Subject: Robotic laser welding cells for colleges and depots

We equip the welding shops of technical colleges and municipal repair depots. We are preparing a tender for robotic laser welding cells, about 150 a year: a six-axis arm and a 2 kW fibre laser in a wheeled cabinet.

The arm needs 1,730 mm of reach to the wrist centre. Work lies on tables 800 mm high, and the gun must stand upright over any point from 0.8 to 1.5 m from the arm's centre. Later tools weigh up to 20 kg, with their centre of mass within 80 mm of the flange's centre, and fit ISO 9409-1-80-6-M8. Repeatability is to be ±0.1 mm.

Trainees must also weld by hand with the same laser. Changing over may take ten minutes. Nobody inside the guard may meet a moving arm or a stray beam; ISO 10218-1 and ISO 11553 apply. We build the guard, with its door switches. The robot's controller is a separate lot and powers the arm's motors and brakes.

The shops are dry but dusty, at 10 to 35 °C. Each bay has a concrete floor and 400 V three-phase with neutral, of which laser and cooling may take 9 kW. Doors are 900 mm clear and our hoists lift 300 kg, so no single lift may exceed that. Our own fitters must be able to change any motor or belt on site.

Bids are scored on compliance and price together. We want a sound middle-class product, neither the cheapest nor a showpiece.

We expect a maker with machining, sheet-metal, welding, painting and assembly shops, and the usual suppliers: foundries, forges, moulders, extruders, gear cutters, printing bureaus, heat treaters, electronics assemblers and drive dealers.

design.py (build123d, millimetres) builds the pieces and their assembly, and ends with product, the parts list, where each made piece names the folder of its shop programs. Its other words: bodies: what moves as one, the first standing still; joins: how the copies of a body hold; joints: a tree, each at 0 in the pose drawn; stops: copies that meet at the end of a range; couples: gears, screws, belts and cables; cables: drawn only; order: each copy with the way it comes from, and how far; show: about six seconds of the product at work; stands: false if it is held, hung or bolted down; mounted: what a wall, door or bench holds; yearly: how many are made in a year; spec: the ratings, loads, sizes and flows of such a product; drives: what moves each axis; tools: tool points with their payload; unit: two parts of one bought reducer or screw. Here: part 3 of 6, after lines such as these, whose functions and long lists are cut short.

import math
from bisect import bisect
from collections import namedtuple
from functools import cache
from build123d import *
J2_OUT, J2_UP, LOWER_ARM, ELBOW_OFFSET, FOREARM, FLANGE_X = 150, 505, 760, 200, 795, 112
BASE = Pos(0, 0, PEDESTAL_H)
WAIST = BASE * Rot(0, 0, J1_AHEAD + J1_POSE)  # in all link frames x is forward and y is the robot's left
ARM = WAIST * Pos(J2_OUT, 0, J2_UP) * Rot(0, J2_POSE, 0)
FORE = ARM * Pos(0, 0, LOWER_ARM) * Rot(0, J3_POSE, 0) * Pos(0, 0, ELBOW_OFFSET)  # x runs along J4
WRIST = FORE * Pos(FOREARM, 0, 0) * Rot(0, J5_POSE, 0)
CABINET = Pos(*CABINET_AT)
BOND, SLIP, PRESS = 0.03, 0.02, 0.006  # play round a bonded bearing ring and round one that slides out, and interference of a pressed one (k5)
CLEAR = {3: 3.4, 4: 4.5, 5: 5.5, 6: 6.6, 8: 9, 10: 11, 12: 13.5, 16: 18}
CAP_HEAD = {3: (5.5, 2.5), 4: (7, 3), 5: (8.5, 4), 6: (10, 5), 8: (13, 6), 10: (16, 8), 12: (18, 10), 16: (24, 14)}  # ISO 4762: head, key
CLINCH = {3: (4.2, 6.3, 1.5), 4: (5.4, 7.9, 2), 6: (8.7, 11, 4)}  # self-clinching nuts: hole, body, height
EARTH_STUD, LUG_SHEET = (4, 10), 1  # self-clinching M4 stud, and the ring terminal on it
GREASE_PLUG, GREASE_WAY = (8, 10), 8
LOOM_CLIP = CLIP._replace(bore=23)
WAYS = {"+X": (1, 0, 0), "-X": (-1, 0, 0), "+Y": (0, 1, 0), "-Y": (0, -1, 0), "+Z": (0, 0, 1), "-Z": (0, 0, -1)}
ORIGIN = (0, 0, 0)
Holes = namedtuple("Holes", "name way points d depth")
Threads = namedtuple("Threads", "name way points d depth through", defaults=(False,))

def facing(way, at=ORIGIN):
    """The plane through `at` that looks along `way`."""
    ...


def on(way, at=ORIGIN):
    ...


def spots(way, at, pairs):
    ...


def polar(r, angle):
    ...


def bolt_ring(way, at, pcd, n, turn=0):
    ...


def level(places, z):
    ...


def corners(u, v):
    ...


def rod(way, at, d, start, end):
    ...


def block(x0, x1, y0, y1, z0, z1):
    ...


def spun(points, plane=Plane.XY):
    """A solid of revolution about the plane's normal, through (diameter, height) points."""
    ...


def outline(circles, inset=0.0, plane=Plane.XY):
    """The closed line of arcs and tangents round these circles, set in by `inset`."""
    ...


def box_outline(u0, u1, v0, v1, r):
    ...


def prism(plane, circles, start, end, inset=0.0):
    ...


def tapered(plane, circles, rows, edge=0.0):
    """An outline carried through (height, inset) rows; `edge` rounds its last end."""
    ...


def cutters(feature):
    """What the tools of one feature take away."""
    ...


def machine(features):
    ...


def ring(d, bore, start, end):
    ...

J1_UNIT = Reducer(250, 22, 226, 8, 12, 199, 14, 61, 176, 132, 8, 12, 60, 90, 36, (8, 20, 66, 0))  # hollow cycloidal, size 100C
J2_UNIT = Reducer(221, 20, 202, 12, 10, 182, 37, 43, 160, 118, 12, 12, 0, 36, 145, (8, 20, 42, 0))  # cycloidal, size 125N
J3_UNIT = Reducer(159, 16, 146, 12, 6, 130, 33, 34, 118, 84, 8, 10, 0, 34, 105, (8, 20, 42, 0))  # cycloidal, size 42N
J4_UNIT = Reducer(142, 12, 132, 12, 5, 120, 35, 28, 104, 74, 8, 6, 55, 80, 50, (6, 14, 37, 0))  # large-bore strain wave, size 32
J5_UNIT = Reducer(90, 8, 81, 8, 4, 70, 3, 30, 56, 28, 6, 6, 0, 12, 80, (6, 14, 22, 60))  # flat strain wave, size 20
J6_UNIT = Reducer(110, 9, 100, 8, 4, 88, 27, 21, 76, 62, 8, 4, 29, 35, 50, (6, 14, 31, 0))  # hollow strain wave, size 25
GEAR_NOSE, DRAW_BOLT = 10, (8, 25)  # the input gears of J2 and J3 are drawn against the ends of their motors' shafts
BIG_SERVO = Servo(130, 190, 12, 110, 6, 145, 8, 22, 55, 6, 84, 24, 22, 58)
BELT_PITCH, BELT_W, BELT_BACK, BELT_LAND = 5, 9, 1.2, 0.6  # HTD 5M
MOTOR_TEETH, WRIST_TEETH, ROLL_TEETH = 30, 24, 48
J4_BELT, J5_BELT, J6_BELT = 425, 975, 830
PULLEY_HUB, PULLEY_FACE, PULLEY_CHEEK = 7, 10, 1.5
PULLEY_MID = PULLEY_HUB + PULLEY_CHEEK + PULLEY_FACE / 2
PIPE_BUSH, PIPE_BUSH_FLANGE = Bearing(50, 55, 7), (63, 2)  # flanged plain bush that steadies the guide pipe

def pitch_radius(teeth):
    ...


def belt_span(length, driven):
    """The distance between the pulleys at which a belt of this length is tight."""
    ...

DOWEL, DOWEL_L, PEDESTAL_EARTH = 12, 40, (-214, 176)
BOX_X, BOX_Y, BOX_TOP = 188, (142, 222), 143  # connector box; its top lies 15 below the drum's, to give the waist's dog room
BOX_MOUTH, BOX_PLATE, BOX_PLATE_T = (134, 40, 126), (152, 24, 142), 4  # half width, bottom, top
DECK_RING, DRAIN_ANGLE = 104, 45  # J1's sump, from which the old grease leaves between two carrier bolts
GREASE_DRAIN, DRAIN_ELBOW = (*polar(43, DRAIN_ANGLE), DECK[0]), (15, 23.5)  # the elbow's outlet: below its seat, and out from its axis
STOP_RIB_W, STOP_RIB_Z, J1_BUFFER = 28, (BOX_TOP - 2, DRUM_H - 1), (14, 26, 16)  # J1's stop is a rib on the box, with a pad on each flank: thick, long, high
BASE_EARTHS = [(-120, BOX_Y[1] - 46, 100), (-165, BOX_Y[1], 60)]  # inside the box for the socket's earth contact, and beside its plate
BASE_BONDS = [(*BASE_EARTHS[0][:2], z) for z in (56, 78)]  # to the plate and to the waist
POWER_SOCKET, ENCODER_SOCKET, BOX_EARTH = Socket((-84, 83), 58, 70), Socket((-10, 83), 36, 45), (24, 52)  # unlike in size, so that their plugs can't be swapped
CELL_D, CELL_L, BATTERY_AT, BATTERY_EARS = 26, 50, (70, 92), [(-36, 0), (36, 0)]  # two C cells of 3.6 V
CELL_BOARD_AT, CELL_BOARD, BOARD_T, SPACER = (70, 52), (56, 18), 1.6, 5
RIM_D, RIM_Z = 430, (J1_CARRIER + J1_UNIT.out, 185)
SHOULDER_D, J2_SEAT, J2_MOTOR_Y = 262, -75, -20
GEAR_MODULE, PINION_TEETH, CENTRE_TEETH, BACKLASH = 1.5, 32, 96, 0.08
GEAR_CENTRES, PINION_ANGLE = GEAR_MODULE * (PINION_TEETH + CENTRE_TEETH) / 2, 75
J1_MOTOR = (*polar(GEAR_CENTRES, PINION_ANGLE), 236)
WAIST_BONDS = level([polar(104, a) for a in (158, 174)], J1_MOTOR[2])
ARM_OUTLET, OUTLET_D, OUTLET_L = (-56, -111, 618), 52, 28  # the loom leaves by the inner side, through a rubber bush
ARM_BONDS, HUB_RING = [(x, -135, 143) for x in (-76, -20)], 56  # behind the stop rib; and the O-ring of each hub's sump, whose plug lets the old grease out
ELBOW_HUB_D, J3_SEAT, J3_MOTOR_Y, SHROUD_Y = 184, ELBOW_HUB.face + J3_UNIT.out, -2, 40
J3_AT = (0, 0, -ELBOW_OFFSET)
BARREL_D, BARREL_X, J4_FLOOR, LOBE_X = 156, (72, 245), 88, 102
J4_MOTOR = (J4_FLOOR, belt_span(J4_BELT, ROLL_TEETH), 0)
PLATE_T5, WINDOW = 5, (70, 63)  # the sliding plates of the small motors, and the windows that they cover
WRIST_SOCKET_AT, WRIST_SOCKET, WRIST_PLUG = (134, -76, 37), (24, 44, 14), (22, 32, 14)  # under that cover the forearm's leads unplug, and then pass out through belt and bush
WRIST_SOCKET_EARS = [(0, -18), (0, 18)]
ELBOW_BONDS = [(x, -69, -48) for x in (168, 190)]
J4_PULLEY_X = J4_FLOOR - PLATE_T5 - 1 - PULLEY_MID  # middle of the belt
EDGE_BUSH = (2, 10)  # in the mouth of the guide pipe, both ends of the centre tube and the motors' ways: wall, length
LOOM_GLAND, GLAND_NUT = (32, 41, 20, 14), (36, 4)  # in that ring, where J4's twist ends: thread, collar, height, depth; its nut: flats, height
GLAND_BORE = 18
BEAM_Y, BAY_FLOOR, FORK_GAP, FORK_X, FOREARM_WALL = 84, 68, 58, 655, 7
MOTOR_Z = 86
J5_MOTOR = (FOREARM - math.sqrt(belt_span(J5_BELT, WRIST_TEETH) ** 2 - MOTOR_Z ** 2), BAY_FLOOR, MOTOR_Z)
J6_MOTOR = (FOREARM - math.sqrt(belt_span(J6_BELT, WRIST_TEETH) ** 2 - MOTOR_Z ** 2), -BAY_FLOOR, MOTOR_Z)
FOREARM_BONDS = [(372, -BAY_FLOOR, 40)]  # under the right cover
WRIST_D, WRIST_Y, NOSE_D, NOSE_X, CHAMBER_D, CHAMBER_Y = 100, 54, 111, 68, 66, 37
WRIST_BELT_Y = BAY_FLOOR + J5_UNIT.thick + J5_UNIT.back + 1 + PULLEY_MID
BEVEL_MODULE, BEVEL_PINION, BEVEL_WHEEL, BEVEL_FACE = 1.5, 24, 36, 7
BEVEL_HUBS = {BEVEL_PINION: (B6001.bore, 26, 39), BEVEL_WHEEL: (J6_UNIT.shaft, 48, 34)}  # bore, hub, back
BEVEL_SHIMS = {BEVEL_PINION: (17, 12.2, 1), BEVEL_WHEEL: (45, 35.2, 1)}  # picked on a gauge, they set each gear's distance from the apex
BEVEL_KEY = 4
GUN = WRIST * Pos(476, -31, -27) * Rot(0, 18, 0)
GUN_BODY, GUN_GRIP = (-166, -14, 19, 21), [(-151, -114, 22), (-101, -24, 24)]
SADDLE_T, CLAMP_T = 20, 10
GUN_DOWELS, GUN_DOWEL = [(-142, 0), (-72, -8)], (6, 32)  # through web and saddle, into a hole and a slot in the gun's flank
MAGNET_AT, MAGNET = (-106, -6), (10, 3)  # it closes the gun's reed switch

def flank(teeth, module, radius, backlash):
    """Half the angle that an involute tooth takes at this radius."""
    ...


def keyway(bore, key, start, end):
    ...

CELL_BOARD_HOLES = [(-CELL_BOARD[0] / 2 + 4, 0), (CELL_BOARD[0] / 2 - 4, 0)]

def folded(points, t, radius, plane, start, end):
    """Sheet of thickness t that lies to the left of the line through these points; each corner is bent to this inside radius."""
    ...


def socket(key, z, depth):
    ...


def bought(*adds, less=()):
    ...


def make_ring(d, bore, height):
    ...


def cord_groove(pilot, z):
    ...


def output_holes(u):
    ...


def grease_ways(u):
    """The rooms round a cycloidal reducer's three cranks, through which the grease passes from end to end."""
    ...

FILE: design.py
def make_reducer_output(u):
    disc = spun([(u.bore, 2.3), (u.disc, 2.3), (u.disc, u.out - 0.5), (u.disc - 1, u.out), (u.bore, u.out)])
    d, length, *at = u.dowel
    nose = [rod("+Z", ORIGIN, u.shaft + 1, 0, GEAR_NOSE + DRAW_BOLT[0] + 2)] * (u in (J2_UNIT, J3_UNIT))  # room for the input gear
    return bought(disc, less=[*nose, *grease_ways(u), rod("+Z", (*polar(*at), u.out), d + 0.02, -length / 2 - 1, 1), *[rod("+Z", p, u.out_screw, -2 * u.out_screw, 1) for p in output_holes(u)]])


def make_reducer_input(u, stub, pcd=0, screw=0, key=0, collar=0):
    """The input shaft: with a ring of threads in its end, or with a key of this length and a collar behind it."""
    end = -u.back - stub
    keys = [block(u.shaft / 2 - 1, u.shaft / 2 + 1.5, -2, 2, end + 2, end + 2 + key)] if key else []
    collars = [ring(u.shaft + 10, u.bore, -u.back - collar, -u.back - 0.5)] if collar else []
    return bought(ring(u.shaft, u.bore, end, 1.5), *keys, *collars, less=[rod("+Z", p, screw, 0, 2.2 * screw) for p in bolt_ring("+Z", (0, 0, end), pcd, 6)] if pcd else ())


def make_input_gear(u, motor_face):
    """It slides over the key of a motor whose flange lies this far behind the reducer's, and stops on the shaft's end."""
    tip, size = BIG_SERVO.reach - motor_face, DRAW_BOLT[0]
    end = tip - BIG_SERVO.reach + 10
    return bought(rod("+Z", ORIGIN, u.shaft, end, GEAR_NOSE), less=[rod("+Z", ORIGIN, BIG_SERVO.shaft + 0.02, end, tip), keyway(BIG_SERVO.shaft, BIG_SERVO.key, end, tip),
                                                                    rod("+Z", ORIGIN, CLEAR[size], end, 30), rod("+Z", ORIGIN, CAP_HEAD[size][0] + 2, tip + GEAR_NOSE, 30)])


def make_servo(s):
    """Frame and stator; the screws reach the flange along its fluted corners."""
    half, scale, back = s.frame / 2, s.frame / 130, s.cap + s.brake - s.length
    with BuildPart() as servo:
        with BuildSketch():
            Rectangle(s.frame, s.frame)
            Circle(s.pcd / 2 + s.screw + 1.5, mode=Mode.INTERSECT)
        extrude(amount=back)
        add(rod("+Z", ORIGIN, s.pilot, 0, s.spigot))
        holes = bolt_ring("+Z", ORIGIN, s.pcd, 4)
        add([prism(Plane.XY, [(x, y, CAP_HEAD[s.screw][0] / 2 + 3 * scale), (1.4 * x, 1.4 * y, 34 * scale)], back - 1, -s.flange) for x, y, z in holes], mode=Mode.SUBTRACT)
        add([rod("+Z", ORIGIN, s.shaft + 0.4, -s.length, 10), rod("+Z", ORIGIN, s.core + 1.2, back + 8, -s.flange - 6), *[rod("+Z", p, CLEAR[s.screw], -s.flange - 1, 1) for p in holes]], mode=Mode.SUBTRACT)
        if s.frame > 100:
            add(cord_groove(s.pilot, 3), mode=Mode.SUBTRACT)
            flat_between_ribs = Solid.extrude(Face(Wire.make_polygon([(u, half + v, back - 1) for u, v in ((-28, 1), (-23, -4), (23, -4), (28, 1))])), (0, 0, -back - s.flange - 3))
            add([flat_between_ribs.rotate(Axis.Z, a) for a in range(0, 360, 90)], mode=Mode.SUBTRACT)
        add(prism(facing("+X"), box_outline(-18 * scale, 18 * scale, back + 8, back + 8 + 42 * scale, 8 * scale), half - 5, half + 4 + 7 * (s.frame > 100)))  # plug for power and brake
    return servo.part


def make_brake(s):
    """Spring-applied, with its coil and armature, round the shaft between stator and encoder."""
    with BuildPart() as brake:
        with BuildSketch(Plane.XY.offset(s.cap - s.length)):
            RegularPolygon(0.46 * s.frame, 8, major_radius=False, rotation=22.5)
            Circle(s.shaft / 2 + 0.2, mode=Mode.SUBTRACT)
        extrude(amount=s.brake)
    return brake.part


def make_encoder(s):
    z = s.cap - s.length
    cap = spun([(0, -s.length), (s.encoder - 8, -s.length), (s.encoder, 4 - s.length), (s.encoder, z), (0, z)])
    return bought(cap, block(0, s.encoder / 2 + 6, -9, 9, 4 - s.length, z))  # with its plug


def make_rotor(s):
    end, low, high = s.cap - s.length + 0.5, s.cap + s.brake - s.length + 10, -s.flange - 8
    return bought(spun([(0, end), (s.shaft, end), (s.shaft, low), (s.core, low), (s.core, high), (s.shaft, high), (s.shaft, s.reach - 0.5), (s.shaft - 1, s.reach), (0, s.reach)]),
                  block(0, s.shaft / 2 + 0.4 * s.key, -s.key / 2, s.key / 2, s.spigot + 7, s.reach - 2), less=[rod("+Z", ORIGIN, DRAW_BOLT[0], s.reach - 19, s.reach + 1)] * (s.frame > 100))


def make_pulley(teeth, bore, key, cheeks=(0, 1), grubs=("-X",)):
    """cheeks: 0 beside the hub, 1 away from it. A driven pulley has none on the side from which its belt slides on."""
    tip, face = pitch_radius(teeth) - BELT_LAND, PULLEY_HUB + PULLEY_CHEEK
    groove = [(polar(tip - deep, (k + along / BELT_PITCH) * 360 / teeth)) for k in range(teeth) for along, deep in ((-1.8, 0), (-1.2, 2.2), (1.2, 2.2), (1.8, 0))]
    return bought(Solid.extrude(Face(Wire.make_polygon([(x, y, face) for x, y in groove])), (0, 0, PULLEY_FACE)), rod("+Z", ORIGIN, min(bore + 12, 2 * tip - 4.5), 0, face),
                  *[rod("+Z", (0, 0, PULLEY_HUB + k * (PULLEY_CHEEK + PULLEY_FACE)), 2 * tip + 5, 0, PULLEY_CHEEK) for k in cheeks],
                  less=[rod("+Z", ORIGIN, bore, -1, 30), *[rod(way, (0, 0, PULLEY_HUB / 2), 4, 0, bore / 2 + 7) for way in grubs], *[keyway(bore, key, -1, 30)] * bool(key)])


Belt = namedtuple("Belt", "length teeth frame driven")  # frame: at the motor's pulley, x toward the other; driven: where that one stands


def belt_line(b):
    """The pitch line: a point on it by its distance from a tooth in step with the driven pulley's first groove, and the angle of the motor pulley's."""
    r0, r1, span = pitch_radius(MOTOR_TEETH), pitch_radius(b.teeth), belt_span(b.length, b.teeth)
    lean, clock = math.asin((r0 - r1) / span), (b.frame.inverse() * b.driven).x_axis.direction
    run, wrap = span * math.cos(lean), r1 * (math.pi - 2 * lean)
    first = (run + r1 * (math.pi / 2 - lean - math.atan2(clock.Y, clock.X))) % BELT_PITCH

    def point(s, h):
        s = (s + first) % b.length
        if s < run:
            return (r0 + h) * math.sin(lean) + s * math.cos(lean), (r0 + h) * math.cos(lean) - s * math.sin(lean)
        if s < run + wrap:
            angle = math.pi / 2 - lean - (s - run) / r1
            return span + (r1 + h) * math.cos(angle), (r1 + h) * math.sin(angle)
        s -= run + wrap
        if s < run:
            return span + (r1 + h) * math.sin(lean) - s * math.cos(lean), -(r1 + h) * math.cos(lean) - s * math.sin(lean)
        angle = lean - math.pi / 2 - (s - run) / r0
        return (r0 + h) * math.cos(angle), (r0 + h) * math.sin(angle)

    x, y = point(-3 * BELT_PITCH, 0)
    return point, math.degrees(math.atan2(y, x))


def make_belt(b):
    point, z = belt_line(b)[0], -BELT_W / 2
    back = [(0, 0, pitch_radius(MOTOR_TEETH) + BELT_BACK), (belt_span(b.length, b.teeth), 0, pitch_radius(b.teeth) + BELT_BACK)]
    inside = [(*point(k * BELT_PITCH + along, -BELT_LAND - deep), z) for k in range(b.length // BELT_PITCH) for along, deep in ((-1.7, 0), (-0.9, 2), (0.9, 2), (1.7, 0))]
    return bought(Solid.extrude(Face(outline(back, 0, Plane.XY.offset(z)), [Wire.make_polygon(inside)]), (0, 0, BELT_W)))


def make_bevel(teeth, mate):
    """A bevel gear with its apex at the origin and its back toward +z; a tooth lies on +x."""
    # The spiral teeth are drawn straight
    cone, (bore, hub, back) = math.atan2(teeth, mate), BEVEL_HUBS[teeth]
    r, z, virtual = teeth * BEVEL_MODULE / 2, mate * BEVEL_MODULE / 2, teeth / math.cos(cone)
    toe, pitch = 1 - BEVEL_FACE / math.hypot(r, z), virtual * BEVEL_MODULE / 2

    def heel(h, side=0):
        angle = side * flank(virtual, BEVEL_MODULE, pitch + h, 0.2)
        up = (pitch + h) * math.cos(angle) - pitch
        return Vector(r + up * math.cos(cone), (pitch + h) * math.sin(angle), z - up * math.sin(cone))

    heights = [k * BEVEL_MODULE for k in (-1.5, -0.5, 0.25, 1)]
    rim = [heel(h, -1) for h in heights] + [heel(h, 1) for h in heights[::-1]]
    tooth = Solid.make_loft([Wire.make_polygon([p * f for p in rim]) for f in (toe + 0.004, 0.996)], ruled=True)
    root, under = heel(-1.25 * BEVEL_MODULE), heel(-2.6 * BEVEL_MODULE)
    body = spun([(bore, under.Z * toe), (2 * under.X * toe, under.Z * toe), (2 * root.X * toe, root.Z * toe), (2 * root.X, root.Z), (2 * under.X, under.Z), (hub, under.Z), (hub, back), (bore, back)])
    return bought(body, [tooth.rotate(Axis.Z, k * 360 / teeth) for k in range(teeth)], less=[rod("-X", (0, 0, back - 4), 4, 0, hub), *[keyway(bore, BEVEL_KEY, 0, back + 1)] * (teeth == BEVEL_WHEEL)])


def make_shim(teeth):
    d, bore, t = BEVEL_SHIMS[teeth]
    return bought(ring(d, bore, 0, t), less=[keyway(bore, BEVEL_KEY, -1, t + 1)] * (teeth == BEVEL_WHEEL))


def make_pipe_bush():
    (bore, d, length), (flange, t) = PIPE_BUSH, PIPE_BUSH_FLANGE
    return bought(spun([(bore + 0.2, t - length), (d, t - length), (d, 0), (flange, 0), (flange, t), (bore + 0.2, t)]))


def make_edge_bush(d, bore):
    """For the end of a pipe, which it covers from z = 0; its sleeve is 0.4 over the bore."""
    t, length = EDGE_BUSH
    return bought(spun([(bore - 2 * t, -length), (bore - 1, -length), (bore + 0.4, 2 - length), (bore + 0.4, 0), (d - 0.6, 0), (d - 0.6, t), (bore - t, t), (bore - 2 * t, t / 2)]))


def make_grommet(hole, bore, t):
    """The sheet lies from z = 0 to t."""
    return bought(spun([(bore, -2), (hole + 5, -2), (hole + 5, 0), (hole, 0), (hole, t), (hole + 5, t), (hole + 5, t + 2), (bore, t + 2)]))


def make_clinch_nut(size):
    hole, body, height = CLINCH[size]
    return bought(spun([(size, -0.9), (hole, -0.9), (hole, 0), (body, 0), (body, height), (size, height)]))


def make_stud(size, length):
    return bought(spun([(0, 0), (size, 0), (size, length - 0.5), (size - 0.9, length), (0, length)]))


def make_nut(size, flats, height):
    return bought(socket(flats, height, height), less=[rod("+Z", ORIGIN, size, -1, height + 1)])


def make_dowel(d, length):
    return bought(spun([(0, 0), (d - 1, 0), (d, 0.8), (d, length - 0.8), (d - 1, length), (0, length)]))


def flared(bore, start, end):
    """A bore for a cable, with a bell mouth at each end."""
    return [(bore + 4, start), (bore + 1.2, start + 1.5), (bore, start + 5), (bore, end - 5), (bore + 1.2, end - 1.5), (bore + 4, end)]


def make_block_clamp(clamp):
    """Two halves of smooth plastic round a cable that runs along y."""
    bore, length, width, height, span, screw = clamp
    way = spun([(0, -width / 2), *flared(bore, -width / 2, width / 2), (0, width / 2)], facing("+Y", (0, 0, height / 2)))
    return bought(prism(Plane.XY, box_outline(-length / 2, length / 2, -width / 2, width / 2, 3), 0, height),
                  less=[way, *[rod("+Z", (x, 0, 0), CLEAR[screw], -1, height + 1) for x in (-span / 2, span / 2)]])


def make_loom_bush():
    return bought(spun([(OUTLET_D + 0.4, 0), *flared(LOOM_CLIP.bore + 3, 0, OUTLET_L), (OUTLET_D + 0.4, OUTLET_L)]))


def make_loom_gland():
    return bought(make_panel_part(*LOOM_GLAND), less=[rod("+Z", ORIGIN, GLAND_BORE, -LOOM_GLAND[3], LOOM_GLAND[2])])


def make_drain_elbow():
    """Its hexagon bears on z = 0, and the tube goes in from +x."""
    (high, reach), size, body = DRAIN_ELBOW, GREASE_PLUG[0], 14
    return bought(rod("-Z", ORIGIN, size, 0, 7), socket(13, 5, 5), rod("+Z", ORIGIN, body, 5, high + body / 2 + 1), rod("+X", (0, 0, high), body - 1, 0, reach),
                  less=[rod("+Z", ORIGIN, 5, -8, high + 3), rod("+X", (0, 0, high), 5, 0, reach), rod("+X", (0, 0, high), GREASE_WAY + 0.2, 8, reach)])


def wrist_tongue(play):
    (length, _, high), (_, wide, _) = WRIST_SOCKET, WRIST_PLUG
    return block(-length / 2, play, 2 - wide / 2 - play, wide / 2 - 2 + play, 2 - play, high - 2 + play)


def make_wrist_socket():
    length, wide, high = WRIST_SOCKET
    return bought(prism(Plane.XY, box_outline(-length / 2, length / 2, -wide / 2, wide / 2, 2), 0, high), less=[wrist_tongue(0.1), *[rod("+Z", (*p, 0), CLEAR[3], -1, high + 1) for p in WRIST_SOCKET_EARS]])


def make_wrist_plug():
    (length, wide, high), face = WRIST_PLUG, -WRIST_SOCKET[0] / 2
    return bought(block(face - length, face, -wide / 2, wide / 2, 1, high), wrist_tongue(0))


def make_stop_pin(stop):
    return make_dowel(stop.d - BOND, stop.depth + stop.proud)


def make_stop_sleeve(stop):
    return make_ring(stop.buffer, stop.d + 0.02, stop.proud - 1)


def make_buffer_pad():
    t, length, height = J1_BUFFER
    return bought(block(-t / 2, t / 2, -length, 0, 0, height))


def make_magnet():
    d, height = MAGNET
    return bought(spun([(0, 0), (d - 0.3, 0), (d, 0.2), (d, height - 0.2), (d - 0.3, height), (0, height)]))


def make_panel_part(thread, head, height, depth):
    """A socket, gland or button for a round hole: its collar bears on z = 0."""
    return bought(spun([(0, -depth), (thread, -depth), (thread, 0), (head, 0), (head, 0.45 * height), (0.8 * head, 0.5 * height), (0.8 * head, height - 1), (0.8 * head - 2, height), (0, height)]))


def make_panel_nut(thread):
    return make_nut(thread, thread + 8, 5)


def make_battery():
    cells = [rod("+Y", (side * (CELL_D / 2 + 0.5), 0, CELL_D / 2 + 1), CELL_D, -CELL_L / 2, CELL_L / 2) for side in (-1, 1)]
    return bought(block(-42, 42, -8, 8, 0, 2), block(-CELL_D - 2, CELL_D + 2, -CELL_L / 2 - 2, CELL_L / 2 + 2, 0, 18), cells, less=[rod("+Z", (*p, 0), CLEAR[4], -1, 3) for p in BATTERY_EARS])


def bare_board(size, holes):
    with BuildPart() as board:
        with BuildSketch():
            Rectangle(*size)
            with Locations(*holes):
                Circle(1.6, mode=Mode.SUBTRACT)
        extrude(amount=BOARD_T)
    return board.part


def make_cell_board():
    return bare_board(CELL_BOARD, CELL_BOARD_HOLES)


GRIP_AXIS = Plane((GUN_GRIP[0][0], 0, GUN_GRIP[0][1]), z_dir=(GUN_GRIP[0][0] - GUN_GRIP[1][0], 0, GUN_GRIP[0][1] - GUN_GRIP[1][1]))  # out of the butt


def make_gun():
    """Body with lenses, wobble mirror and window drawer; the fibre's plug enters the grip, whose cap clamps the bundle's sleeve."""
    rear, front, half, high = GUN_BODY
    side = facing("-Y")
    body = prism(facing("+X"), box_outline(-half, half, -high, high, 4), rear, front)
    grip = tapered(side, GUN_GRIP, [(-half, 0), (half, 0)], 3).split(GRIP_AXIS.offset(-4), Keep.BOTTOM)
    cap = spun([(0, -5), (32, -5), (32, -2), (37, -2), (37, 10), (33, 18), (25, 23), (0, 23)], GRIP_AXIS)
    drawer = prism(Plane.XY, box_outline(-52, -28, -14, 14, 3), high - 1, high + 4)
    (x0, z0), (x1, z1), r = *GUN_DOWELS, GUN_DOWEL[0] / 2 + 0.01
    seats = [rod("-Y", (x0, half, z0), 2 * r, -1, 7), prism(side, [(x1 + k * (x1 - x0), z1 + k * (z1 - z0), r) for k in (-0.01, 0.01)], -half - 1, 7 - half)]
    return bought(body, grip, cap, drawer, block(-104, -92, -5, 5, -72, -44), less=[*seats, *[block(x, x + 1, -30, 30, high - 1, high + 1) for x in (-112, -60)]])


def make_gun_tube():
    tube = spun([(0, GUN_BODY[1]), (36, GUN_BODY[1]), (36, -6), (28, -5), (28, 6), (18, 9), (10, 10), (10, 40), (13, 41), (13, 70), (0, 70)], facing("+X"))
    return bought(tube, block(36, 66, -3, 3, -13, 0), rod("-Z", (-9, 0, 0), 9, 0, 25))  # with the wire guide and the gas union


def make_nozzle():
    return bought(spun([(6, 70), (12, 70), (12, 78), (5, 102), (3, 102)], facing("+X")))


def make_knob():
    return bought(spun([(0, -16), (6, -16), (6, 0), (26, 0), (28, 1), (28, 13), (24, 15), (0, 15)]))


# ================================================================ laser cabinet (origin on the floor under its middle, door toward -y)
HX, HY, NOSE, CORNER_R, BAND_INSET = 368, 437, 40, 12, 18  # the front corners are cut off by NOSE
SKIN, FRAME_T, LEDGE_T, CHASSIS_T, LEDGE_W = 1.5, 2, 4, 5, 48
PLINTH_Z, BAND_H, BODY_Z, ROOF_Z = (100, 154), 29, (183, 897), 1048
POST_Z = (BODY_Z[0] + LEDGE_T, BODY_Z[1] - LEDGE_T)
HOOD_Z = BODY_Z[1] + BAND_H + LEDGE_T
DOOR_X, SIDE_Y, GAP = 294, (-374, 392), 2  # where the corner posts end
BROW_Z, DESK_ANGLE = 977, 15
CREST_Y = (ROOF_Z - BROW_Z) / math.tan(math.radians(DESK_ANGLE)) - HY
DESK = Pos(0, -HY, BROW_Z) * Rot(DESK_ANGLE, 0, 0)  # on the sloping face, y up the slope
CONSOLE, CONSOLE_RIM = (-324, 324, 48, 200), 16
CONSOLE_SCREWS = [(x, y) for x in (CONSOLE[0] + 8, CONSOLE[1] - 8) for y in (CONSOLE[2] + 8, CONSOLE[3] - 8)]
SCREEN_AT, SCREEN, SCREEN_BODY = (-144, 124), (236, 146, 8), (196, 112, 30)
GLASS = box_outline(-84, 84, -49, 49, 1)
SCREEN_SCREWS = [(SCREEN_AT[0] + u, SCREEN_AT[1] + v) for u, v in corners(108, 42)]
KEY_X, BUTTON_X, STOP_X, CONTROL_Y, CONTROL_HOLE = 50, (113, 166, 219), 272, 128, 22.3
TRAY, TRAY_DEPTH = (-318, 318, -60, 404), 90
HOLDER_AT, HOLDER = (-198, 208), (66, 56, 130)
HOLDER_AXIS, HOLDER_SEAT, HOLDER_GUIDE, HOLDER_GUIDE_Z = (0, 2), (37, 11), (20, 13), 40  # the gun stands nose down in two plates: hole and notch of the upper; hole of the lower, and bore of the grommet that insulates the nozzle
VENT, VENT_GRID, VENT_PITCH, VENT_Z = (58, 6), (6, 10), (68, 20.5), 332
GRIP_NOTCH = (19, 379, 697, 38)  # depth, bottom, top, slant
BREAKER_NOTCH, RECESS_Z, RECESS_DEPTH = (248, 369, 839), 772, 78
PIVOT, PIVOT_D, DOOR_DEPTH, DOOR_OPEN = (-279, 13 - HY), 6, 24, 98
LOWER_PIVOT, UPPER_PIVOT = 4, 6  # shoulders: the lower one holds the door's height, the upper one takes up the frame's
PANEL_FLANGE, PANEL_SCREWS_X, PANEL_SCREWS_Y = 36, HX - 27, (-350, 380)  # at arm's reach from the door and from the rear
PANEL_PLAY, FOAM = 1, (16, 18, 1.5)  # round a side panel, and the foam that takes it up under each upper screw
CASTORS, CASTOR_TRAIL, WHEEL_D = corners(283, 286), 55, 70
# Inside and rear
RAIL, RAIL_WALL, SHELF_Z, SHELF_X = 20, 2, 610, 335
RAIL_Y = (-378, 404)
REAR_SCREWS = [(x, z) for x in (-DOOR_X - 16, DOOR_X + 16) for z in (POST_Z[0] + 40, sum(POST_Z) / 2, POST_Z[1] - 40)]
GRILLE, GRILLE_GRID, GRILLE_PITCH, GRILLE_Z = (60, 10), (7, 22), (68, 14), 352  # the chiller blows out here, through a duct that keeps the hot air from its intake
DUCT_X, DUCT_TOP, DUCT_GAP, DUCT_SEAL = 242, 512, 4, (10, 6)  # its foam seal: wide, thick
INTAKES = [*[((x, y), 50, 110) for x in (-303, 303) for y in (-225, -75, 75, 225)], *[((x, -388), 150, 40) for x in (-170, 0, 170)]]  # it draws through the door and these windows in the floor
SHELF_WAY, SHELF_GROMMET, RECESS_GROMMET = (260, 330), (70, 60), (20, 15)  # hole, bore
SHELF_EARTH, RACK_EARTH, PANEL_EARTH, REAR_EARTH, CONSOLE_EARTH, DOOR_EARTH = (305, -356), (40, 685), (-330, 540), (200, 700), (-36, 124), (-240, 660)
FANS, FAN, FAN_HOLES = [(-70, 720), (70, 720)], (120, 38), corners(52.5, 52.5)
PORTS = {"Mains inlet": ((240, 830), 25), "Robot port": ((170, 830), 25), "Guard port": ((100, 830), 25), "Work socket": ((-100, 830), 16), "Gas inlet": ((-170, 830), 16),
         "Bundle gland": ((-210, 702), 32)}  # the gland is in line with the fibre's outlet
Device = namedtuple("Device", "size ears screw")  # a box on a foot plate, with screw holes at `ears`
GAS_SWITCH, GAS_SWITCH_AT = Device((44, 50, 40), [(0, -17), (0, 17)], 4), (-250, 830)  # inside the rear panel, between inlet and valve
CHILLER, CHILLER_AT = Device((500, 720, 380), corners(264, 300), 6), (0, 0, POST_Z[0])
SOURCE, SOURCE_AT = Device((440, 520, 135), corners(232, 200), 4), (-50, 10, SHELF_Z + FRAME_T)
CATCH, CATCH_AT = Device((28, 90, 13), [(-20, 35), (20, 35)], 4), (230, SKIN + 45 - HY, SHELF_Z + FRAME_T)
BREAKER, DIN_RAIL = (72, 78, 51.5), (110, 35, 27, 7.5)  # four modules on a top hat rail 35 x 7.5, EN 60715
BREAKER_POSTS, POST_L, BREAKER_COVER_T = [(-47, 0), (47, 0)], 55, 2  # two standoffs hold the rail, and carry a cover over the terminals
BREAKER_AT = (HX - SKIN - RECESS_DEPTH + SKIN, (BREAKER_NOTCH[0] + BREAKER_NOTCH[1]) / 2, 853)
BREAKER_WAY = (BREAKER_AT[0] + 22, BREAKER_AT[1], RECESS_Z - 2 * SKIN)  # the load leaves below; the line comes in over the back wall
RACK_Y, RACK, RACK_FOOT = -275, (268, 255), 32
RACK_SCREWS = [(x, RACK_Y - 20) for x in (-240, 22, 240)]
CONTACTOR = Device((56, 86, 88), [(-35, 0), (35, 0)], 4)
SAFETY_RELAY, RELAY_TERMINALS = Device((22.5, 94, 100), [(-18, 0), (18, 0)], 4), (-7.5, -2.5, 2.5, 7.5)
LASER_RELAY, ARM_RELAY, GUN_RELAY = (f"Safety relay-{k}" for k in (1, 2, 3))
RACKED = {"Power supply": (Device((160, 98, 38), [(-87, 0), (87, 0)], 4), (-165, 800)), "Contactor": (CONTACTOR, (125, 800)), "Contactor-2": (CONTACTOR, (218, 800)),
          LASER_RELAY: (SAFETY_RELAY, (-68, 690)), ARM_RELAY: (SAFETY_RELAY, (-122, 690)), GUN_RELAY: (SAFETY_RELAY, (-14, 690)), "Terminal strip": (Device((150, 44, 40), [(-82, 0), (82, 0)], 4), (165, 685)),
          "Gas valve": (Device((44, 62, 40), [(-29, 0), (29, 0)], 4), (-190, 685))}
CONTROL_BOARD, CONTROL_BOARD_AT, CONTROL_BOARD_HOLES, STANDOFF = (140, 110), (5, 800), corners(65, 50), 8
PLUGS = {**{name: (x, 46) for name, x in (("24 V in", -53), ("screen", -37), ("key switch", -21), ("reset lamp", -8), ("laser on", 6), ("laser off", 20), ("gas switch", 35), ("guard", 52))},
         **{name: (x, -36) for name, x in (("gas valve", -54), ("left fan", -43), ("right fan", -32), ("robot", -17), ("source", -2), ("gun", 24), ("work clip", 52))},
         **{name: (x, -48) for name, x in ((ARM_RELAY, -50), (LASER_RELAY, -33), (GUN_RELAY, -12))}}
EAR_T = 3


def right_corners(inset=0):
    x, y, nose = HX - inset, HY - inset, NOSE - inset * (2 - math.sqrt(2))
    return [(x - nose, -y), (x, nose - y), (x, y)]


def plan():
    centres = right_corners(CORNER_R)
    return [(x, y, CORNER_R) for x, y in centres] + [(-x, y, CORNER_R) for x, y in centres[::-1]]


def ears(device, at):
    return [(at[0] + u, at[1] + v) for u, v in device.ears]


def clinch_holes(way, points, size, t):
    return Holes("clinch nuts", way, points, CLINCH[size][0], t + 0.5)


def earth_hole(way, at, t):
    return Holes("earth stud", way, [at], EARTH_STUD[0], t + 0.5)


PANEL_SCREWS = [(x, y) for x in (-PANEL_SCREWS_X, PANEL_SCREWS_X) for y in PANEL_SCREWS_Y]
DECK_CUTS = [Threads("panels and door", "+Z", level([*PANEL_SCREWS, PIVOT], LEDGE_T), 4, LEDGE_T, True)]


def make_chassis():
    with BuildPart() as chassis:
        add(prism(Plane.XY, plan(), 0, CHASSIS_T))
        add(prism(Plane.XY, box_outline(-220, 220, -220, 220, 30), 0, CHASSIS_T), mode=Mode.SUBTRACT)
        with Locations(*CASTORS):
            Hole(CLEAR[12] / 2)
    return chassis.part


def make_ledge(cuts=()):
    with BuildPart() as ledge:
        add(prism(Plane.XY, plan(), 0, LEDGE_T))
        add(prism(Plane.XY, box_outline(LEDGE_W - HX, HX - LEDGE_W, LEDGE_W - HY, HY - LEDGE_W, 30), 0, LEDGE_T), mode=Mode.SUBTRACT)
        machine(cuts)
    return ledge.part


def make_head_ring():
    return make_ledge(DECK_CUTS)


def make_cabinet_floor():
    with BuildPart() as floor:
        add(prism(Plane.XY, plan(), 0, LEDGE_T))
        with BuildSketch():
            for at, w, d in INTAKES:
                with Locations(at):
                    RectangleRounded(w, d, 8)
        extrude(amount=LEDGE_T, mode=Mode.SUBTRACT)
        machine([*DECK_CUTS, clinch_holes("+Z", level(ears(CHILLER, CHILLER_AT), LEDGE_T), CHILLER.screw, LEDGE_T)])
    return floor.part


def skirt(inset, t, height):
    """The right side of the cabinet with its corners."""
    return folded([(DOOR_X, inset - HY), *right_corners(inset), (DOOR_X, HY - inset)], t, CORNER_R - t, Plane.XY, 0, height)


def sheet_piece(solid, cuts=()):
    with BuildPart() as piece:
        add(solid)
        machine(cuts)
    return piece.part


PLINTH_H = PLINTH_Z[1] - PLINTH_Z[0] - CHASSIS_T - LEDGE_T


def make_plinth_side():
    return sheet_piece(skirt(0, FRAME_T, PLINTH_H))


def strip(height, t):
    with BuildPart() as piece:
        Box(2 * DOOR_X, t, height, align=(Align.CENTER, Align.MIN, Align.MIN))
    return piece.part


def make_plinth_end():
    return strip(PLINTH_H, FRAME_T)


def make_band_side():
    return sheet_piece(skirt(BAND_INSET, FRAME_T, BAND_H))


def make_band_end():
    return strip(BAND_H, FRAME_T)


def post():
    """The front right corner post."""
    return folded([(DOOR_X, -HY), *right_corners()[:2], (HX, SIDE_Y[0])], FRAME_T, CORNER_R - FRAME_T, Plane.XY, *POST_Z)


def make_hinge_post():
    return sheet_piece(post())


def make_grip_post():
    deep, low, high, slant = GRIP_NOTCH
    with BuildPart() as piece:
        add(post())
        with BuildSketch(Plane.XZ.offset(HY - 5)):
            Polygon((DOOR_X, low), (DOOR_X + deep, low + slant), (DOOR_X + deep, high - slant), (DOOR_X, high), align=None)
            Polygon((DOOR_X, POST_Z[1] - 14), (DOOR_X + 10, POST_Z[1]), (DOOR_X, POST_Z[1]), align=None)
            Polygon((DOOR_X, POST_Z[0]), (DOOR_X + 10, POST_Z[0]), (DOOR_X, POST_Z[0] + 14), align=None)
        extrude(amount=10, mode=Mode.SUBTRACT)
    return piece.part


def make_grip_cup():
    """Behind the notch, for the fingers that pull the door."""
    deep, low, high, slant = GRIP_NOTCH
    x, y = DOOR_X + deep + 3, FRAME_T - HY
    return sheet_piece(folded([(x, y), (x, y + 22), (DOOR_X - 22, y + 22)], SKIN, SKIN, Plane.XY, low, high))


REAR_POST_CUTS = [clinch_holes("+Y", [(x, HY, z) for x, z in REAR_SCREWS if x > 0], 4, FRAME_T)]


def make_rear_post():
    return sheet_piece(folded([(HX, SIDE_Y[1]), (HX, HY), (DOOR_X, HY)], FRAME_T, CORNER_R - FRAME_T, Plane.XY, *POST_Z), REAR_POST_CUTS)


def side_panel():
    x, top = HX - PANEL_FLANGE, POST_Z[1] - PANEL_PLAY
    with BuildPart() as panel:
        add(folded([(x, POST_Z[0]), (HX, POST_Z[0]), (HX, top), (x, top)], SKIN, SKIN, Plane.XZ, PANEL_PLAY - SIDE_Y[1], -SIDE_Y[0] - PANEL_PLAY))
        add([rod("+Z", (PANEL_SCREWS_X, y, 0), CLEAR[5], 0, ROOF_Z) for y in PANEL_SCREWS_Y], mode=Mode.SUBTRACT)
        machine([earth_hole("+X", (HX, *PANEL_EARTH), SKIN)])
    return panel.part


def make_left_panel():
    with BuildPart() as panel:
        add(side_panel())
        mirror(about=Plane.YZ, mode=Mode.REPLACE)
    return panel.part


def make_right_panel():
    with BuildPart() as panel:
        add(side_panel())
        add(block(0, HX + 1, *BREAKER_NOTCH[:2], BREAKER_NOTCH[2], ROOF_Z), mode=Mode.SUBTRACT)
    return panel.part


def vents(slot, grid, pitch, z):
    with BuildSketch() as slots:
        with Locations((0, z)), GridLocations(*pitch, *grid):
            SlotOverall(*slot)
    return slots.sketch

def make_rear_panel():
    with BuildPart() as panel:
        add(prism(Plane.XY, box_outline(-DOOR_X - 28, DOOR_X + 28, POST_Z[0] + GAP, POST_Z[1] - GAP, 5), 0, SKIN))
        extrude(vents(GRILLE, GRILLE_GRID, GRILLE_PITCH, GRILLE_Z), SKIN, mode=Mode.SUBTRACT)
        with BuildSketch():
            with Locations(*REAR_SCREWS, *[(x + u, z + v) for x, z in FANS for u, v in FAN_HOLES], *ears(GAS_SWITCH, GAS_SWITCH_AT)):
                Circle(CLEAR[4] / 2 + 0.25)
            for x, z in FANS:
                for v in range(-45, 46, 10):
                    with Locations((x, z + v)):
                        SlotOverall(round(2 * math.sqrt(56 ** 2 - v ** 2)), 6)
            for at, d in PORTS.values():
                with Locations(at):
                    Circle(d / 2 + 0.2)
        extrude(amount=SKIN, mode=Mode.SUBTRACT)
        machine([earth_hole("+Z", (*REAR_EARTH, SKIN), SKIN)])
    return panel.part


DUCT_Y = CHILLER.size[1] / 2 + DUCT_GAP


def make_duct():
    low = POST_Z[0] + GAP
    return sheet_piece(folded([(-DUCT_X, low), (-DUCT_X, DUCT_TOP), (DUCT_X, DUCT_TOP), (DUCT_X, low)], SKIN, SKIN, Plane.XZ, -HY, -DUCT_Y))


def make_door():
    low, high, half, y = POST_Z[0] + GAP, POST_Z[1] - GAP, DOOR_X - GAP, DOOR_DEPTH - HY
    with BuildPart() as door:
        add(folded([(y, high), (-HY, high), (-HY, low), (y, low)], SKIN, SKIN, Plane.YZ, -half, half - 24))
        add(prism(Plane.XZ, [(half - 18, high - 21, 18), (half - 30, high - 4, 1), (half - 30, low + 4, 1), (half - 18, low + 21, 18)], HY - SKIN, HY))
        extrude(Plane.XZ.offset(HY - SKIN) * vents(VENT, VENT_GRID, VENT_PITCH, VENT_Z), SKIN, mode=Mode.SUBTRACT)
        add(rod("+Z", (*PIVOT, 0), PIVOT_D + 0.4, 0, ROOF_Z), mode=Mode.SUBTRACT)
        machine([earth_hole("-Y", (DOOR_EARTH[0], -HY, DOOR_EARTH[1]), SKIN)])
    return door.part


def make_rail():
    with BuildPart() as rail:
        with BuildSketch(Plane.YZ):
            RectangleRounded(RAIL, RAIL, 2 * RAIL_WALL)
            RectangleRounded(RAIL - 2 * RAIL_WALL, RAIL - 2 * RAIL_WALL, RAIL_WALL, mode=Mode.SUBTRACT)
        extrude(amount=HX - FRAME_T, both=True)
    return rail.part


SHELF_CUTS = [clinch_holes("+Z", level([*ears(SOURCE, SOURCE_AT), *RACK_SCREWS, *ears(CATCH, CATCH_AT)], FRAME_T), 4, FRAME_T), earth_hole("+Z", (*SHELF_EARTH, FRAME_T), FRAME_T)]


def make_shelf():
    with BuildPart() as shelf:
        add(folded([(-SHELF_X, 30), (-SHELF_X, 0), (SHELF_X, 0), (SHELF_X, 30)], FRAME_T, FRAME_T, Plane.XZ, -RAIL_Y[1] - RAIL / 2, RAIL / 2 - RAIL_Y[0]))
        add(rod("+Z", (*SHELF_WAY, 0), SHELF_GROMMET[0], -1, 5), mode=Mode.SUBTRACT)  # hoses and the chiller's cables
        machine(SHELF_CUTS)
    return shelf.part


BOARD_POSTS = [(CONTROL_BOARD_AT[0] + u, CONTROL_BOARD_AT[1] + v) for u, v in CONTROL_BOARD_HOLES]
RACK_CUTS = [clinch_holes("-Y", [(x, RACK_Y, z) for device, at in RACKED.values() for x, z in ears(device, at)], 4, FRAME_T),
             clinch_holes("-Y", [(x, RACK_Y, z) for x, z in BOARD_POSTS], 3, FRAME_T), earth_hole("-Y", (RACK_EARTH[0], RACK_Y, RACK_EARTH[1]), FRAME_T)]


def make_rack():
    z, y = SHELF_Z + FRAME_T, RACK_Y + FRAME_T
    with BuildPart() as rack:
        add(folded([(y - RACK_FOOT, z), (y, z), (y, z + RACK[1])], FRAME_T, FRAME_T, Plane.YZ, -RACK[0], RACK[0]))
        add([rod("+Z", (*p, z), CLEAR[4], -1, 3) for p in RACK_SCREWS], mode=Mode.SUBTRACT)
        machine(RACK_CUTS)
    return rack.part


RECESS_CUTS = [clinch_holes("+X", spots("+X", BREAKER_AT, BREAKER_POSTS), 4, SKIN)]


def make_recess():
    x0, x1, y0, y1 = HX - SKIN - RECESS_DEPTH, HX - SKIN - 2, BREAKER_NOTCH[0] + 1, BREAKER_NOTCH[1] - 1
    with BuildPart() as recess:
        add(folded([(x1, y1), (x0, y1), (x0, y0), (x1, y0)], SKIN, SKIN, Plane.XY, RECESS_Z, POST_Z[1]))
        add(folded([(x0, RECESS_Z + 20), (x0, RECESS_Z - 2 * SKIN), (x1, RECESS_Z - 2 * SKIN)], SKIN, SKIN, Plane.XZ, 2 * SKIN + 1 - y1, -y0 - 2 * SKIN - 1))
        add(rod("+Z", BREAKER_WAY, RECESS_GROMMET[0], -1, 3), mode=Mode.SUBTRACT)
        machine(RECESS_CUTS)
    return recess.part


def make_breaker_cover():
    half = (BREAKER_NOTCH[1] - BREAKER_NOTCH[0]) / 2 - SKIN - 1.5
    with BuildPart() as cover:
        add(prism(Plane.XY, box_outline(-half, half, RECESS_Z - 1 - BREAKER_AT[2], POST_Z[1] - 1 - BREAKER_AT[2], 2), 0, BREAKER_COVER_T))
        Box(BREAKER[0] + 1, 46, 3 * BREAKER_COVER_T, mode=Mode.SUBTRACT)
        with Locations(*BREAKER_POSTS):
            Hole(CLEAR[4] / 2)
    return cover.part


def above_desk():
    """All that lies over the underside of the hood's slope."""
    return block(-500, 500, -100, 500, -SKIN, 300).moved(DESK)


def make_right_cheek():
    with BuildPart() as cheek:
        add(skirt(0, SKIN, ROOF_Z - SKIN - HOOD_Z).moved(Pos(0, 0, HOOD_Z)))
        add(above_desk(), mode=Mode.SUBTRACT)
        add(block(0, HX - NOSE + 1, -HY - 1, SKIN + 1 - HY, BROW_Z - SKIN - 0.1, ROOF_Z), mode=Mode.SUBTRACT)
    return cheek.part


def make_left_cheek():
    with BuildPart() as cheek:
        add(make_right_cheek())
        mirror(about=Plane.YZ, mode=Mode.REPLACE)
    return cheek.part


def make_brow():
    return strip(BROW_Z - SKIN - HOOD_Z - 0.1, SKIN)


def make_hood_back():
    return strip(ROOF_Z - SKIN - HOOD_Z, SKIN)


HOOD_CUTS = [clinch_holes("+Z", level(CONSOLE_SCREWS, 0), 3, SKIN)]  # on the sloping face


def make_hood():
    on_slope = [(x, (y + HY - r) / math.cos(math.radians(DESK_ANGLE)) + r, r) for x, y, r in plan()]
    front = block(-HX - 1, HX + 1, -1, 2 * NOSE, -5, 5) - prism(Plane.XY, on_slope, -6, 6)
    rear = block(-HX - 1, HX + 1, HY - 2 * CORNER_R, HY + 1, -5, 5) - prism(Plane.XY, plan(), -6, 6)
    with BuildPart() as hood:
        add(folded([(HY, ROOF_Z), (CREST_Y, ROOF_Z), (-HY, BROW_Z)], SKIN, 2 * SKIN, Plane.YZ, -HX, HX))
        opening = prism(Plane.XY, box_outline(*CONSOLE, CONSOLE_RIM + 4), -5, 5, CONSOLE_RIM)
        add([cut.moved(DESK) for cut in (front, opening, *cutters(HOOD_CUTS[0]))], mode=Mode.SUBTRACT)
        add([cut.moved(Pos(0, 0, ROOF_Z)) for cut in (rear, prism(Plane.XY, box_outline(*TRAY, 8), -5, 5, 4))], mode=Mode.SUBTRACT)
    return hood.part


def make_tray():
    (x0, x1, y0, y1), top, relief = TRAY, ROOF_Z - SKIN, 2 * SKIN + 0.5
    low = top - TRAY_DEPTH
    with BuildPart() as tray:
        add(folded([(x0, top), (x0, low), (x1, low), (x1, top)], SKIN, SKIN, Plane.XZ, relief - y1, -y0 - relief))
        add(folded([(y0, top), (y0, low), (y1, low), (y1, top)], SKIN, SKIN, Plane.YZ, x0 + relief, x1 - relief))
    return tray.part


def make_gun_holder():
    w, d, h = HOLDER
    with BuildPart() as holder:
        add(folded([(w / 2, -d / 2), (w / 2, d / 2), (-w / 2, d / 2), (-w / 2, -d / 2)], FRAME_T, FRAME_T, Plane.XY, 0, h))
        add([prism(Plane.XZ, [(0, h + 10, 14), (0, h - 24, 14)], -d, 0), rod("+X", (0, 0, h - 42), 6, -w, w)], mode=Mode.SUBTRACT)
    return holder.part


def holder_plate(hole, notch=0):
    w, d, h = HOLDER
    with BuildPart() as plate:
        add(prism(Plane.XY, box_outline(FRAME_T - w / 2, w / 2 - FRAME_T, -d / 2, d / 2 - FRAME_T, FRAME_T), 0, FRAME_T))
        with Locations(HOLDER_AXIS):
            Hole(hole / 2)
            if notch:  # for the gun's gas union
                Box(notch, d, 3 * FRAME_T, align=(Align.CENTER, Align.MAX, Align.CENTER), mode=Mode.SUBTRACT)
    return plate.part


def make_holder_seat():
    return holder_plate(*HOLDER_SEAT)


def make_holder_guide():
    return holder_plate(HOLDER_GUIDE[0])


def make_console():
    with BuildPart() as console:
        add(prism(Plane.XY, box_outline(*CONSOLE, 5), 0, FRAME_T))
        with BuildSketch():
            with Locations(SCREEN_AT):
                RectangleRounded(SCREEN_BODY[0] + 1, SCREEN_BODY[1] + 1, 1)
            with Locations(*CONSOLE_SCREWS, *SCREEN_SCREWS):
                Circle(CLEAR[3] / 2)
            with Locations(*[(x, CONTROL_Y) for x in (KEY_X, *BUTTON_X, STOP_X)]):
                Circle(CONTROL_HOLE / 2)
        extrude(amount=FRAME_T, mode=Mode.SUBTRACT)
        machine([earth_hole("+Z", (*CONSOLE_EARTH, FRAME_T), FRAME_T)])
    return console.part


def make_control_board():
    return bare_board(CONTROL_BOARD, CONTROL_BOARD_HOLES)


# ---------------------------------------------------------------- bought parts of the cabinet
def make_device(device, *extras, less=()):
    w, d, h = device.size
    foot, (v0, v1) = max(u for u, v in device.ears) + 2 * device.screw, (f(v for u, v in device.ears) for f in (min, max))
    return bought(prism(Plane.XY, box_outline(-w / 2, w / 2, -d / 2, d / 2, 2), 0, h), block(-foot, foot, v0 - 8, v1 + 8, 0, EAR_T), *extras,
                  less=[*less, *[rod("+Z", (u, v, 0), CLEAR[device.screw], -1, EAR_T + 1) for u, v in device.ears]])


def make_chiller():
    w, d, h = CHILLER.size
    fins = [block(-130, 230, y - 6, y + 6, z, z + 12) for y in (-d / 2, d / 2) for z in range(40, 300, 26)]
    filler = [block(-210, -170, -d / 2 - 46, -d / 2, 220, 250), rod("+Z", (-190, -d / 2 - 26, 250), 36, 0, 24)]  # behind the door
    return make_device(CHILLER, *[rod("+Y", (x, d / 2, h - 35), 16, 0, 16) for x in (120, 160, 200, 240)], *filler, less=fins)


def make_source():
    w, d, h = SOURCE.size
    return make_device(SOURCE, *[rod("+Y", (x, d / 2, 45), 16, 0, 18) for x in (130, 170)], rod("+Y", (-160, d / 2, 90), 22, 0, 24), block(40, 90, d / 2, d / 2 + 14, 80, 110))


def make_breaker():
    """The lips of the slot in its back snap behind the rail's flanges."""
    (w, d, h), (_, rail, _, high) = BREAKER, DIN_RAIL
    slot = [block(-w, w, -rail / 2 - 0.05, rail / 2 + 0.05, high - 1, high), block(-w, w, 0.6 - rail / 2, rail / 2 - 0.6, 0, high)]
    terminals = [rod(way, (x, 0, 22), 8, d / 2 - 5, d) for way in ("+Y", "-Y") for x in (-27, -9, 9, 27)]
    return bought(block(-w / 2, w / 2, -d / 2, d / 2, 3, h), block(-w / 2, w / 2, -22.5, 22.5, h, h + 16), *[block(x - 6, x + 6, 2, 10, h + 16, h + 24) for x in (-27, -9, 9, 27)],
                  block(-34, 34, 1, 11, h + 21, h + 25), less=slot + terminals)  # a bar ties the four toggles


def make_din_rail():
    length, wide, hat, high = DIN_RAIL
    return bought(block(-length / 2, length / 2, -hat / 2, hat / 2, 0, high), block(-length / 2, length / 2, -wide / 2, wide / 2, high - 1, high),
                  less=[block(-length, length, 1 - hat / 2, hat / 2 - 1, 1, high + 1), *[rod("+Z", (*p, 0), 5.2, -1, 2) for p in BREAKER_POSTS]])


def make_breaker_post():
    return bought(socket(7, POST_L, POST_L), rod("-Z", ORIGIN, 4, 0, 8), less=[rod("+Z", ORIGIN, 4, POST_L - 10, POST_L + 1)])


def make_duct_seal():
    w, t = DUCT_SEAL
    x, z, y = DUCT_X + SKIN / 2, DUCT_TOP + SKIN / 2, CHILLER.size[1] / 2
    return bought(block(-x - w / 2, x + w / 2, y, y + t, POST_Z[0], z + w / 2), less=[block(w / 2 - x, x - w / 2, 0, HY, 0, z - w / 2)])


def make_racked(name):
    device = RACKED[name][0]
    w, d, h = device.size
    terminals, bore = (RELAY_TERMINALS, 4.4) if device is SAFETY_RELAY else (range(int(12 - w / 2), int(w / 2 - 6), 16), 6)
    return make_device(device, less=[rod("+Z", (x, y, h), bore, -5, 1) for x in terminals for y in (9 - d / 2, d / 2 - 9)])


def make_gas_switch():
    """The gas passes through it, by two push-in ports."""
    w, d, h = GAS_SWITCH.size
    return bought(prism(Plane.XY, box_outline(-w / 2, w / 2, -d / 2, d / 2, 3), 0, h),
                  less=[*[rod("+Z", (x, 0, h), 6.2, -12, 1) for x in (-12, 12)], rod("+X", (0, 0, h - 12), 5, -12, 12), *[rod("+Z", (*p, 0), GAS_SWITCH.screw, -1, 12) for p in GAS_SWITCH.ears]])


def make_screen():
    (w, d, h), (bw, bd, bh) = SCREEN, SCREEN_BODY
    return bought(prism(Plane.XY, box_outline(-w / 2, w / 2, -d / 2, d / 2, 6), 0, h), block(-bw / 2, bw / 2, -bd / 2, bd / 2, -bh, 0),
                  less=[prism(Plane.XY, GLASS, h - 2.5, h + 1, -1.5), *[rod("+Z", (x - SCREEN_AT[0], y - SCREEN_AT[1], 0), 3, -1, 6.5) for x, y in SCREEN_SCREWS]])


def make_screen_glass():
    return bought(prism(Plane.XY, GLASS, SCREEN[2] - 1.5, SCREEN[2] - 0.3))


def make_screen_gasket():
    return bought(prism(Plane.XY, GLASS, SCREEN[2] - 2.5, SCREEN[2] - 1.5), less=[block(-80, 80, -45, 45, 0, SCREEN[2])])


def make_port(name):
    thread = PORTS[name][1]
    return make_panel_part(thread, thread + 9, 20, 14)


def make_stop_button():
    return bought(spun([(0, -45), (22, -45), (22, 0), (30, 0), (30, 10), (40, 12), (40, 24), (34, 28), (0, 29)]))


def make_key_switch():
    return bought(make_panel_part(22, 28, 10, 40), block(-1, 1, -9, 9, 10, 32))


def make_fan():
    size, depth = FAN
    blades = [block(15, size / 2 - 2, -1, 1, 6, depth - 6).rotate(Axis.Z, a) for a in range(0, 360, 72)]
    frame = prism(Plane.XY, box_outline(-size / 2, size / 2, -size / 2, size / 2, 5), 0, depth).cut(rod("+Z", ORIGIN, size - 6, -1, depth + 1), *[rod("+Z", (*p, 0), 4, -1, 12) for p in FAN_HOLES])
    return bought(frame, blades, rod("+Z", ORIGIN, 42, 4, depth - 4))


def make_castor():
    """A levelling castor with its foot down: the stem's shoulder bears on z = 0, the wheel trails toward -y."""
    h, axle = PLINTH_Z[0], (0, -CASTOR_TRAIL, WHEEL_D / 2 - PLINTH_Z[0])
    body = spun([(0, -h), (44, -h), (44, 8 - h), (20, 10 - h), (20, 24 - h), (52, 26 - h), (54, -34), (44, -32), (44, -26), (60, -24), (60, -8), (40, -6), (40, 0), (12, 0), (12, 22), (0, 22)])
    fork = [prism(facing("+X"), [(-CASTOR_TRAIL, axle[2], 12), (-6, -48, 16)], x, x + 4) for x in (-22, 18)]
    return bought(body, *fork, rod("+X", axle, 10, -24, 24), less=[rod("+X", axle, WHEEL_D + 4, -17, 17) - rod("+X", axle, 10, -18, 18)])


def make_wheel():
    r = WHEEL_D
    return bought(spun([(10.2, -16), (22, -16), (24, -12), (r - 22, -12), (r - 20, -16), (r - 6, -16), (r, -11), (r, 11), (r - 6, 16), (r - 20, 16), (r - 22, 12), (24, 12), (22, 16), (10.2, 16)], facing("+X", (0, -CASTOR_TRAIL, r / 2 - PLINTH_Z[0]))))


def make_pivot(shoulder):
    return bought(spun([(0, -LEDGE_T), (4, -LEDGE_T), (4, 0), (PIVOT_D, 0), (PIVOT_D, shoulder), (10, shoulder), (10, shoulder + 4), (0, shoulder + 4)]), less=[socket(3, shoulder + 4, 2.5)])


def make_foam_strip():
    w, length, t = FOAM
    return bought(block(-w / 2, w / 2, -length / 2, length / 2, 0, t), less=[rod("+Z", ORIGIN, CLEAR[5], -1, t + 1)])


# ================================================================ where the drives and the screws stand
def belt_frame(frame, way, motor, centre):
    along = Vector(centre) - Vector(motor)
    return frame * Location(Plane(motor, x_dir=along, z_dir=WAYS[way]))


J1_AT = WAIST * on("-Z", (0, 0, RIM_Z[0]))
J2_AT = WAIST * on("-Y", (J2_OUT, J2_SEAT, J2_UP))
J3_UNIT_AT = FORE * on("-Y", (0, J3_SEAT, J3_AT[2]))
J4_AT = FORE * on("+X", (BARREL_X[1], 0, 0))
J5_AT = FORE * on("-Y", (FOREARM, BAY_FLOOR + J5_UNIT.thick, 0))
J6_AT = WRIST * on("+X", (NOSE_X, 0, 0))
J1_MOTOR_AT = WAIST * on("-Z", J1_MOTOR) * Rot(0, 0, 180)
J2_MOTOR_AT = WAIST * on("-Y", (J2_OUT, J2_MOTOR_Y, J2_UP)) * Rot(0, 0, 180)
J3_MOTOR_AT = FORE * on("-Y", (0, J3_MOTOR_Y, J3_AT[2]))
J4_MOTOR_AT, J5_MOTOR_AT, J6_MOTOR_AT = FORE * on("-X", J4_MOTOR), FORE * on("+Y", J5_MOTOR) * Rot(0, 0, 180), FORE * on("-Y", J6_MOTOR)
PINION_AT = WAIST * Rot(0, 0, PINION_ANGLE) * Pos(GEAR_CENTRES, 0, 0) * Rot(0, 0, 180 / PINION_TEETH)
ROLL_PULLEY_AT = FORE * on("+X", (J4_PULLEY_X - PULLEY_MID, 0, 0))
BEND_PULLEY_AT = FORE * on("+Y", (FOREARM, WRIST_BELT_Y - PULLEY_MID, 0))
CROSS_AT = WRIST * on("-Y")
TWIST_PULLEY_AT = CROSS_AT * Pos(0, 0, WRIST_BELT_Y - PULLEY_MID)
BEVEL_WHEEL_AT = WRIST * on("+X") * Rot(0, 0, 180 / BEVEL_WHEEL)
BELTS = {4: Belt(J4_BELT, ROLL_TEETH, belt_frame(FORE, "-X", (J4_PULLEY_X, J4_MOTOR[1], 0), (J4_PULLEY_X, 0, 0)), ROLL_PULLEY_AT),
         5: Belt(J5_BELT, WRIST_TEETH, belt_frame(FORE, "+Y", (J5_MOTOR[0], WRIST_BELT_Y, MOTOR_Z), (FOREARM, WRIST_BELT_Y, 0)), BEND_PULLEY_AT),
         6: Belt(J6_BELT, WRIST_TEETH, belt_frame(FORE, "-Y", (J6_MOTOR[0], -WRIST_BELT_Y, MOTOR_Z), (FOREARM, -WRIST_BELT_Y, 0)), TWIST_PULLEY_AT)}
MOTOR_PULLEY_AT = {n: b.frame * Pos(0, 0, -PULLEY_MID) * Rot(0, 0, belt_line(b)[1]) for n, b in BELTS.items()}
ROTOR_AT = {1: PINION_AT * on("-Z", (0, 0, J1_MOTOR[2])), 2: J2_MOTOR_AT, 3: J3_MOTOR_AT, 4: MOTOR_PULLEY_AT[4] * Pos(0, 0, -PLATE_T5 - 1),
            **{n: MOTOR_PULLEY_AT[n] * Pos(0, 0, BAY_FLOOR + PULLEY_MID - WRIST_BELT_Y) for n in (5, 6)}}
PLATE_AT = {4: FORE * on("-X", J4_MOTOR), 5: FORE * on("+Y", J5_MOTOR), 6: FORE * on("-Y", J6_MOTOR)}
OUTPUTS = {1: (J1_UNIT, BASE * on("-Z", (0, 0, RIM_Z[0]))), 2: (J2_UNIT, ARM * on("-Y", (0, J2_SEAT, 0))), 3: (J3_UNIT, ARM * on("-Y", (0, J3_SEAT, LOWER_ARM))),
           4: (J4_UNIT, J4_AT), 5: (J5_UNIT, WRIST * on("-Y", (0, BAY_FLOOR + J5_UNIT.thick, 0))), 6: (J6_UNIT, J6_AT)}
BEVEL_STUB = NOSE_X - J6_UNIT.back - BEVEL_HUBS[BEVEL_WHEEL][2] - BEVEL_SHIMS[BEVEL_WHEEL][2]  # from the J6 reducer's back to its input's shoulder
CONNECTORS = BASE * on("-Y", (0, BOX_Y[1] + BOX_PLATE_T, 0))  # z = 0 is the plate's outer face, +z points into the base
SADDLE_AT = GUN * on("-Y", (0, GUN_BODY[2] + SADDLE_T, 0))
CLAMP_AT = GUN * on("-Y", (0, -GUN_BODY[2], 0))
CONSOLE_AT = CABINET * DESK * Pos(0, 0, FRAME_T)
REAR_AT = CABINET * on("-Y", (0, HY + SKIN, 0))
RACK_AT = CABINET * on("-Y", (0, RACK_Y, 0))
NICHE_AT = CABINET * on("+X", BREAKER_AT)
HOLDER_FOOT = CABINET * Pos(*HOLDER_AT, ROOF_Z - TRAY_DEPTH)
BONDS = [*[BASE * on("+Y", at) for at in BASE_EARTHS], BASE * Pos(*PEDESTAL_EARTH)]  # their seats are left bare
LINK_BONDS = {"Base": ("ground", BASE, "+Y", BASE_BONDS), "Waist": ("waist", WAIST, "+Z", WAIST_BONDS), "Lower arm": ("lower arm", ARM, "-Y", ARM_BONDS),
              "Elbow": ("elbow", FORE, "-Y", ELBOW_BONDS), "Forearm": ("forearm", FORE, "-Y", FOREARM_BONDS)}
DRAIN_AT = BASE * on("-Z", GREASE_DRAIN) * Rot(0, 0, -DRAIN_ANGLE)
WRIST_SOCKET_ON = FORE * on("-Y", WRIST_SOCKET_AT)
EARTHS = {  # a stud in each sheet that can be touched: where its head lies flush, and the sheet's thickness
    "Connector plate": (CONNECTORS * Pos(*BOX_EARTH), BOX_PLATE_T), "Shelf": (CABINET * Pos(*SHELF_EARTH, SHELF_Z) * Rot(0, 0, 180), FRAME_T), "Rack": (RACK_AT * Pos(*RACK_EARTH, -FRAME_T), FRAME_T),
    "Right panel": (CABINET * on("-X", (HX, *PANEL_EARTH)), SKIN), "Left panel": (CABINET * on("+X", (-HX, *PANEL_EARTH)), SKIN), "Rear panel": (REAR_AT * Pos(*REAR_EARTH), SKIN),
    "Console": (CONSOLE_AT * on("-Z", (*CONSOLE_EARTH, 0)), FRAME_T), "Door": (CABINET * on("+Y", (DOOR_EARTH[0], -HY, DOOR_EARTH[1])), SKIN)}
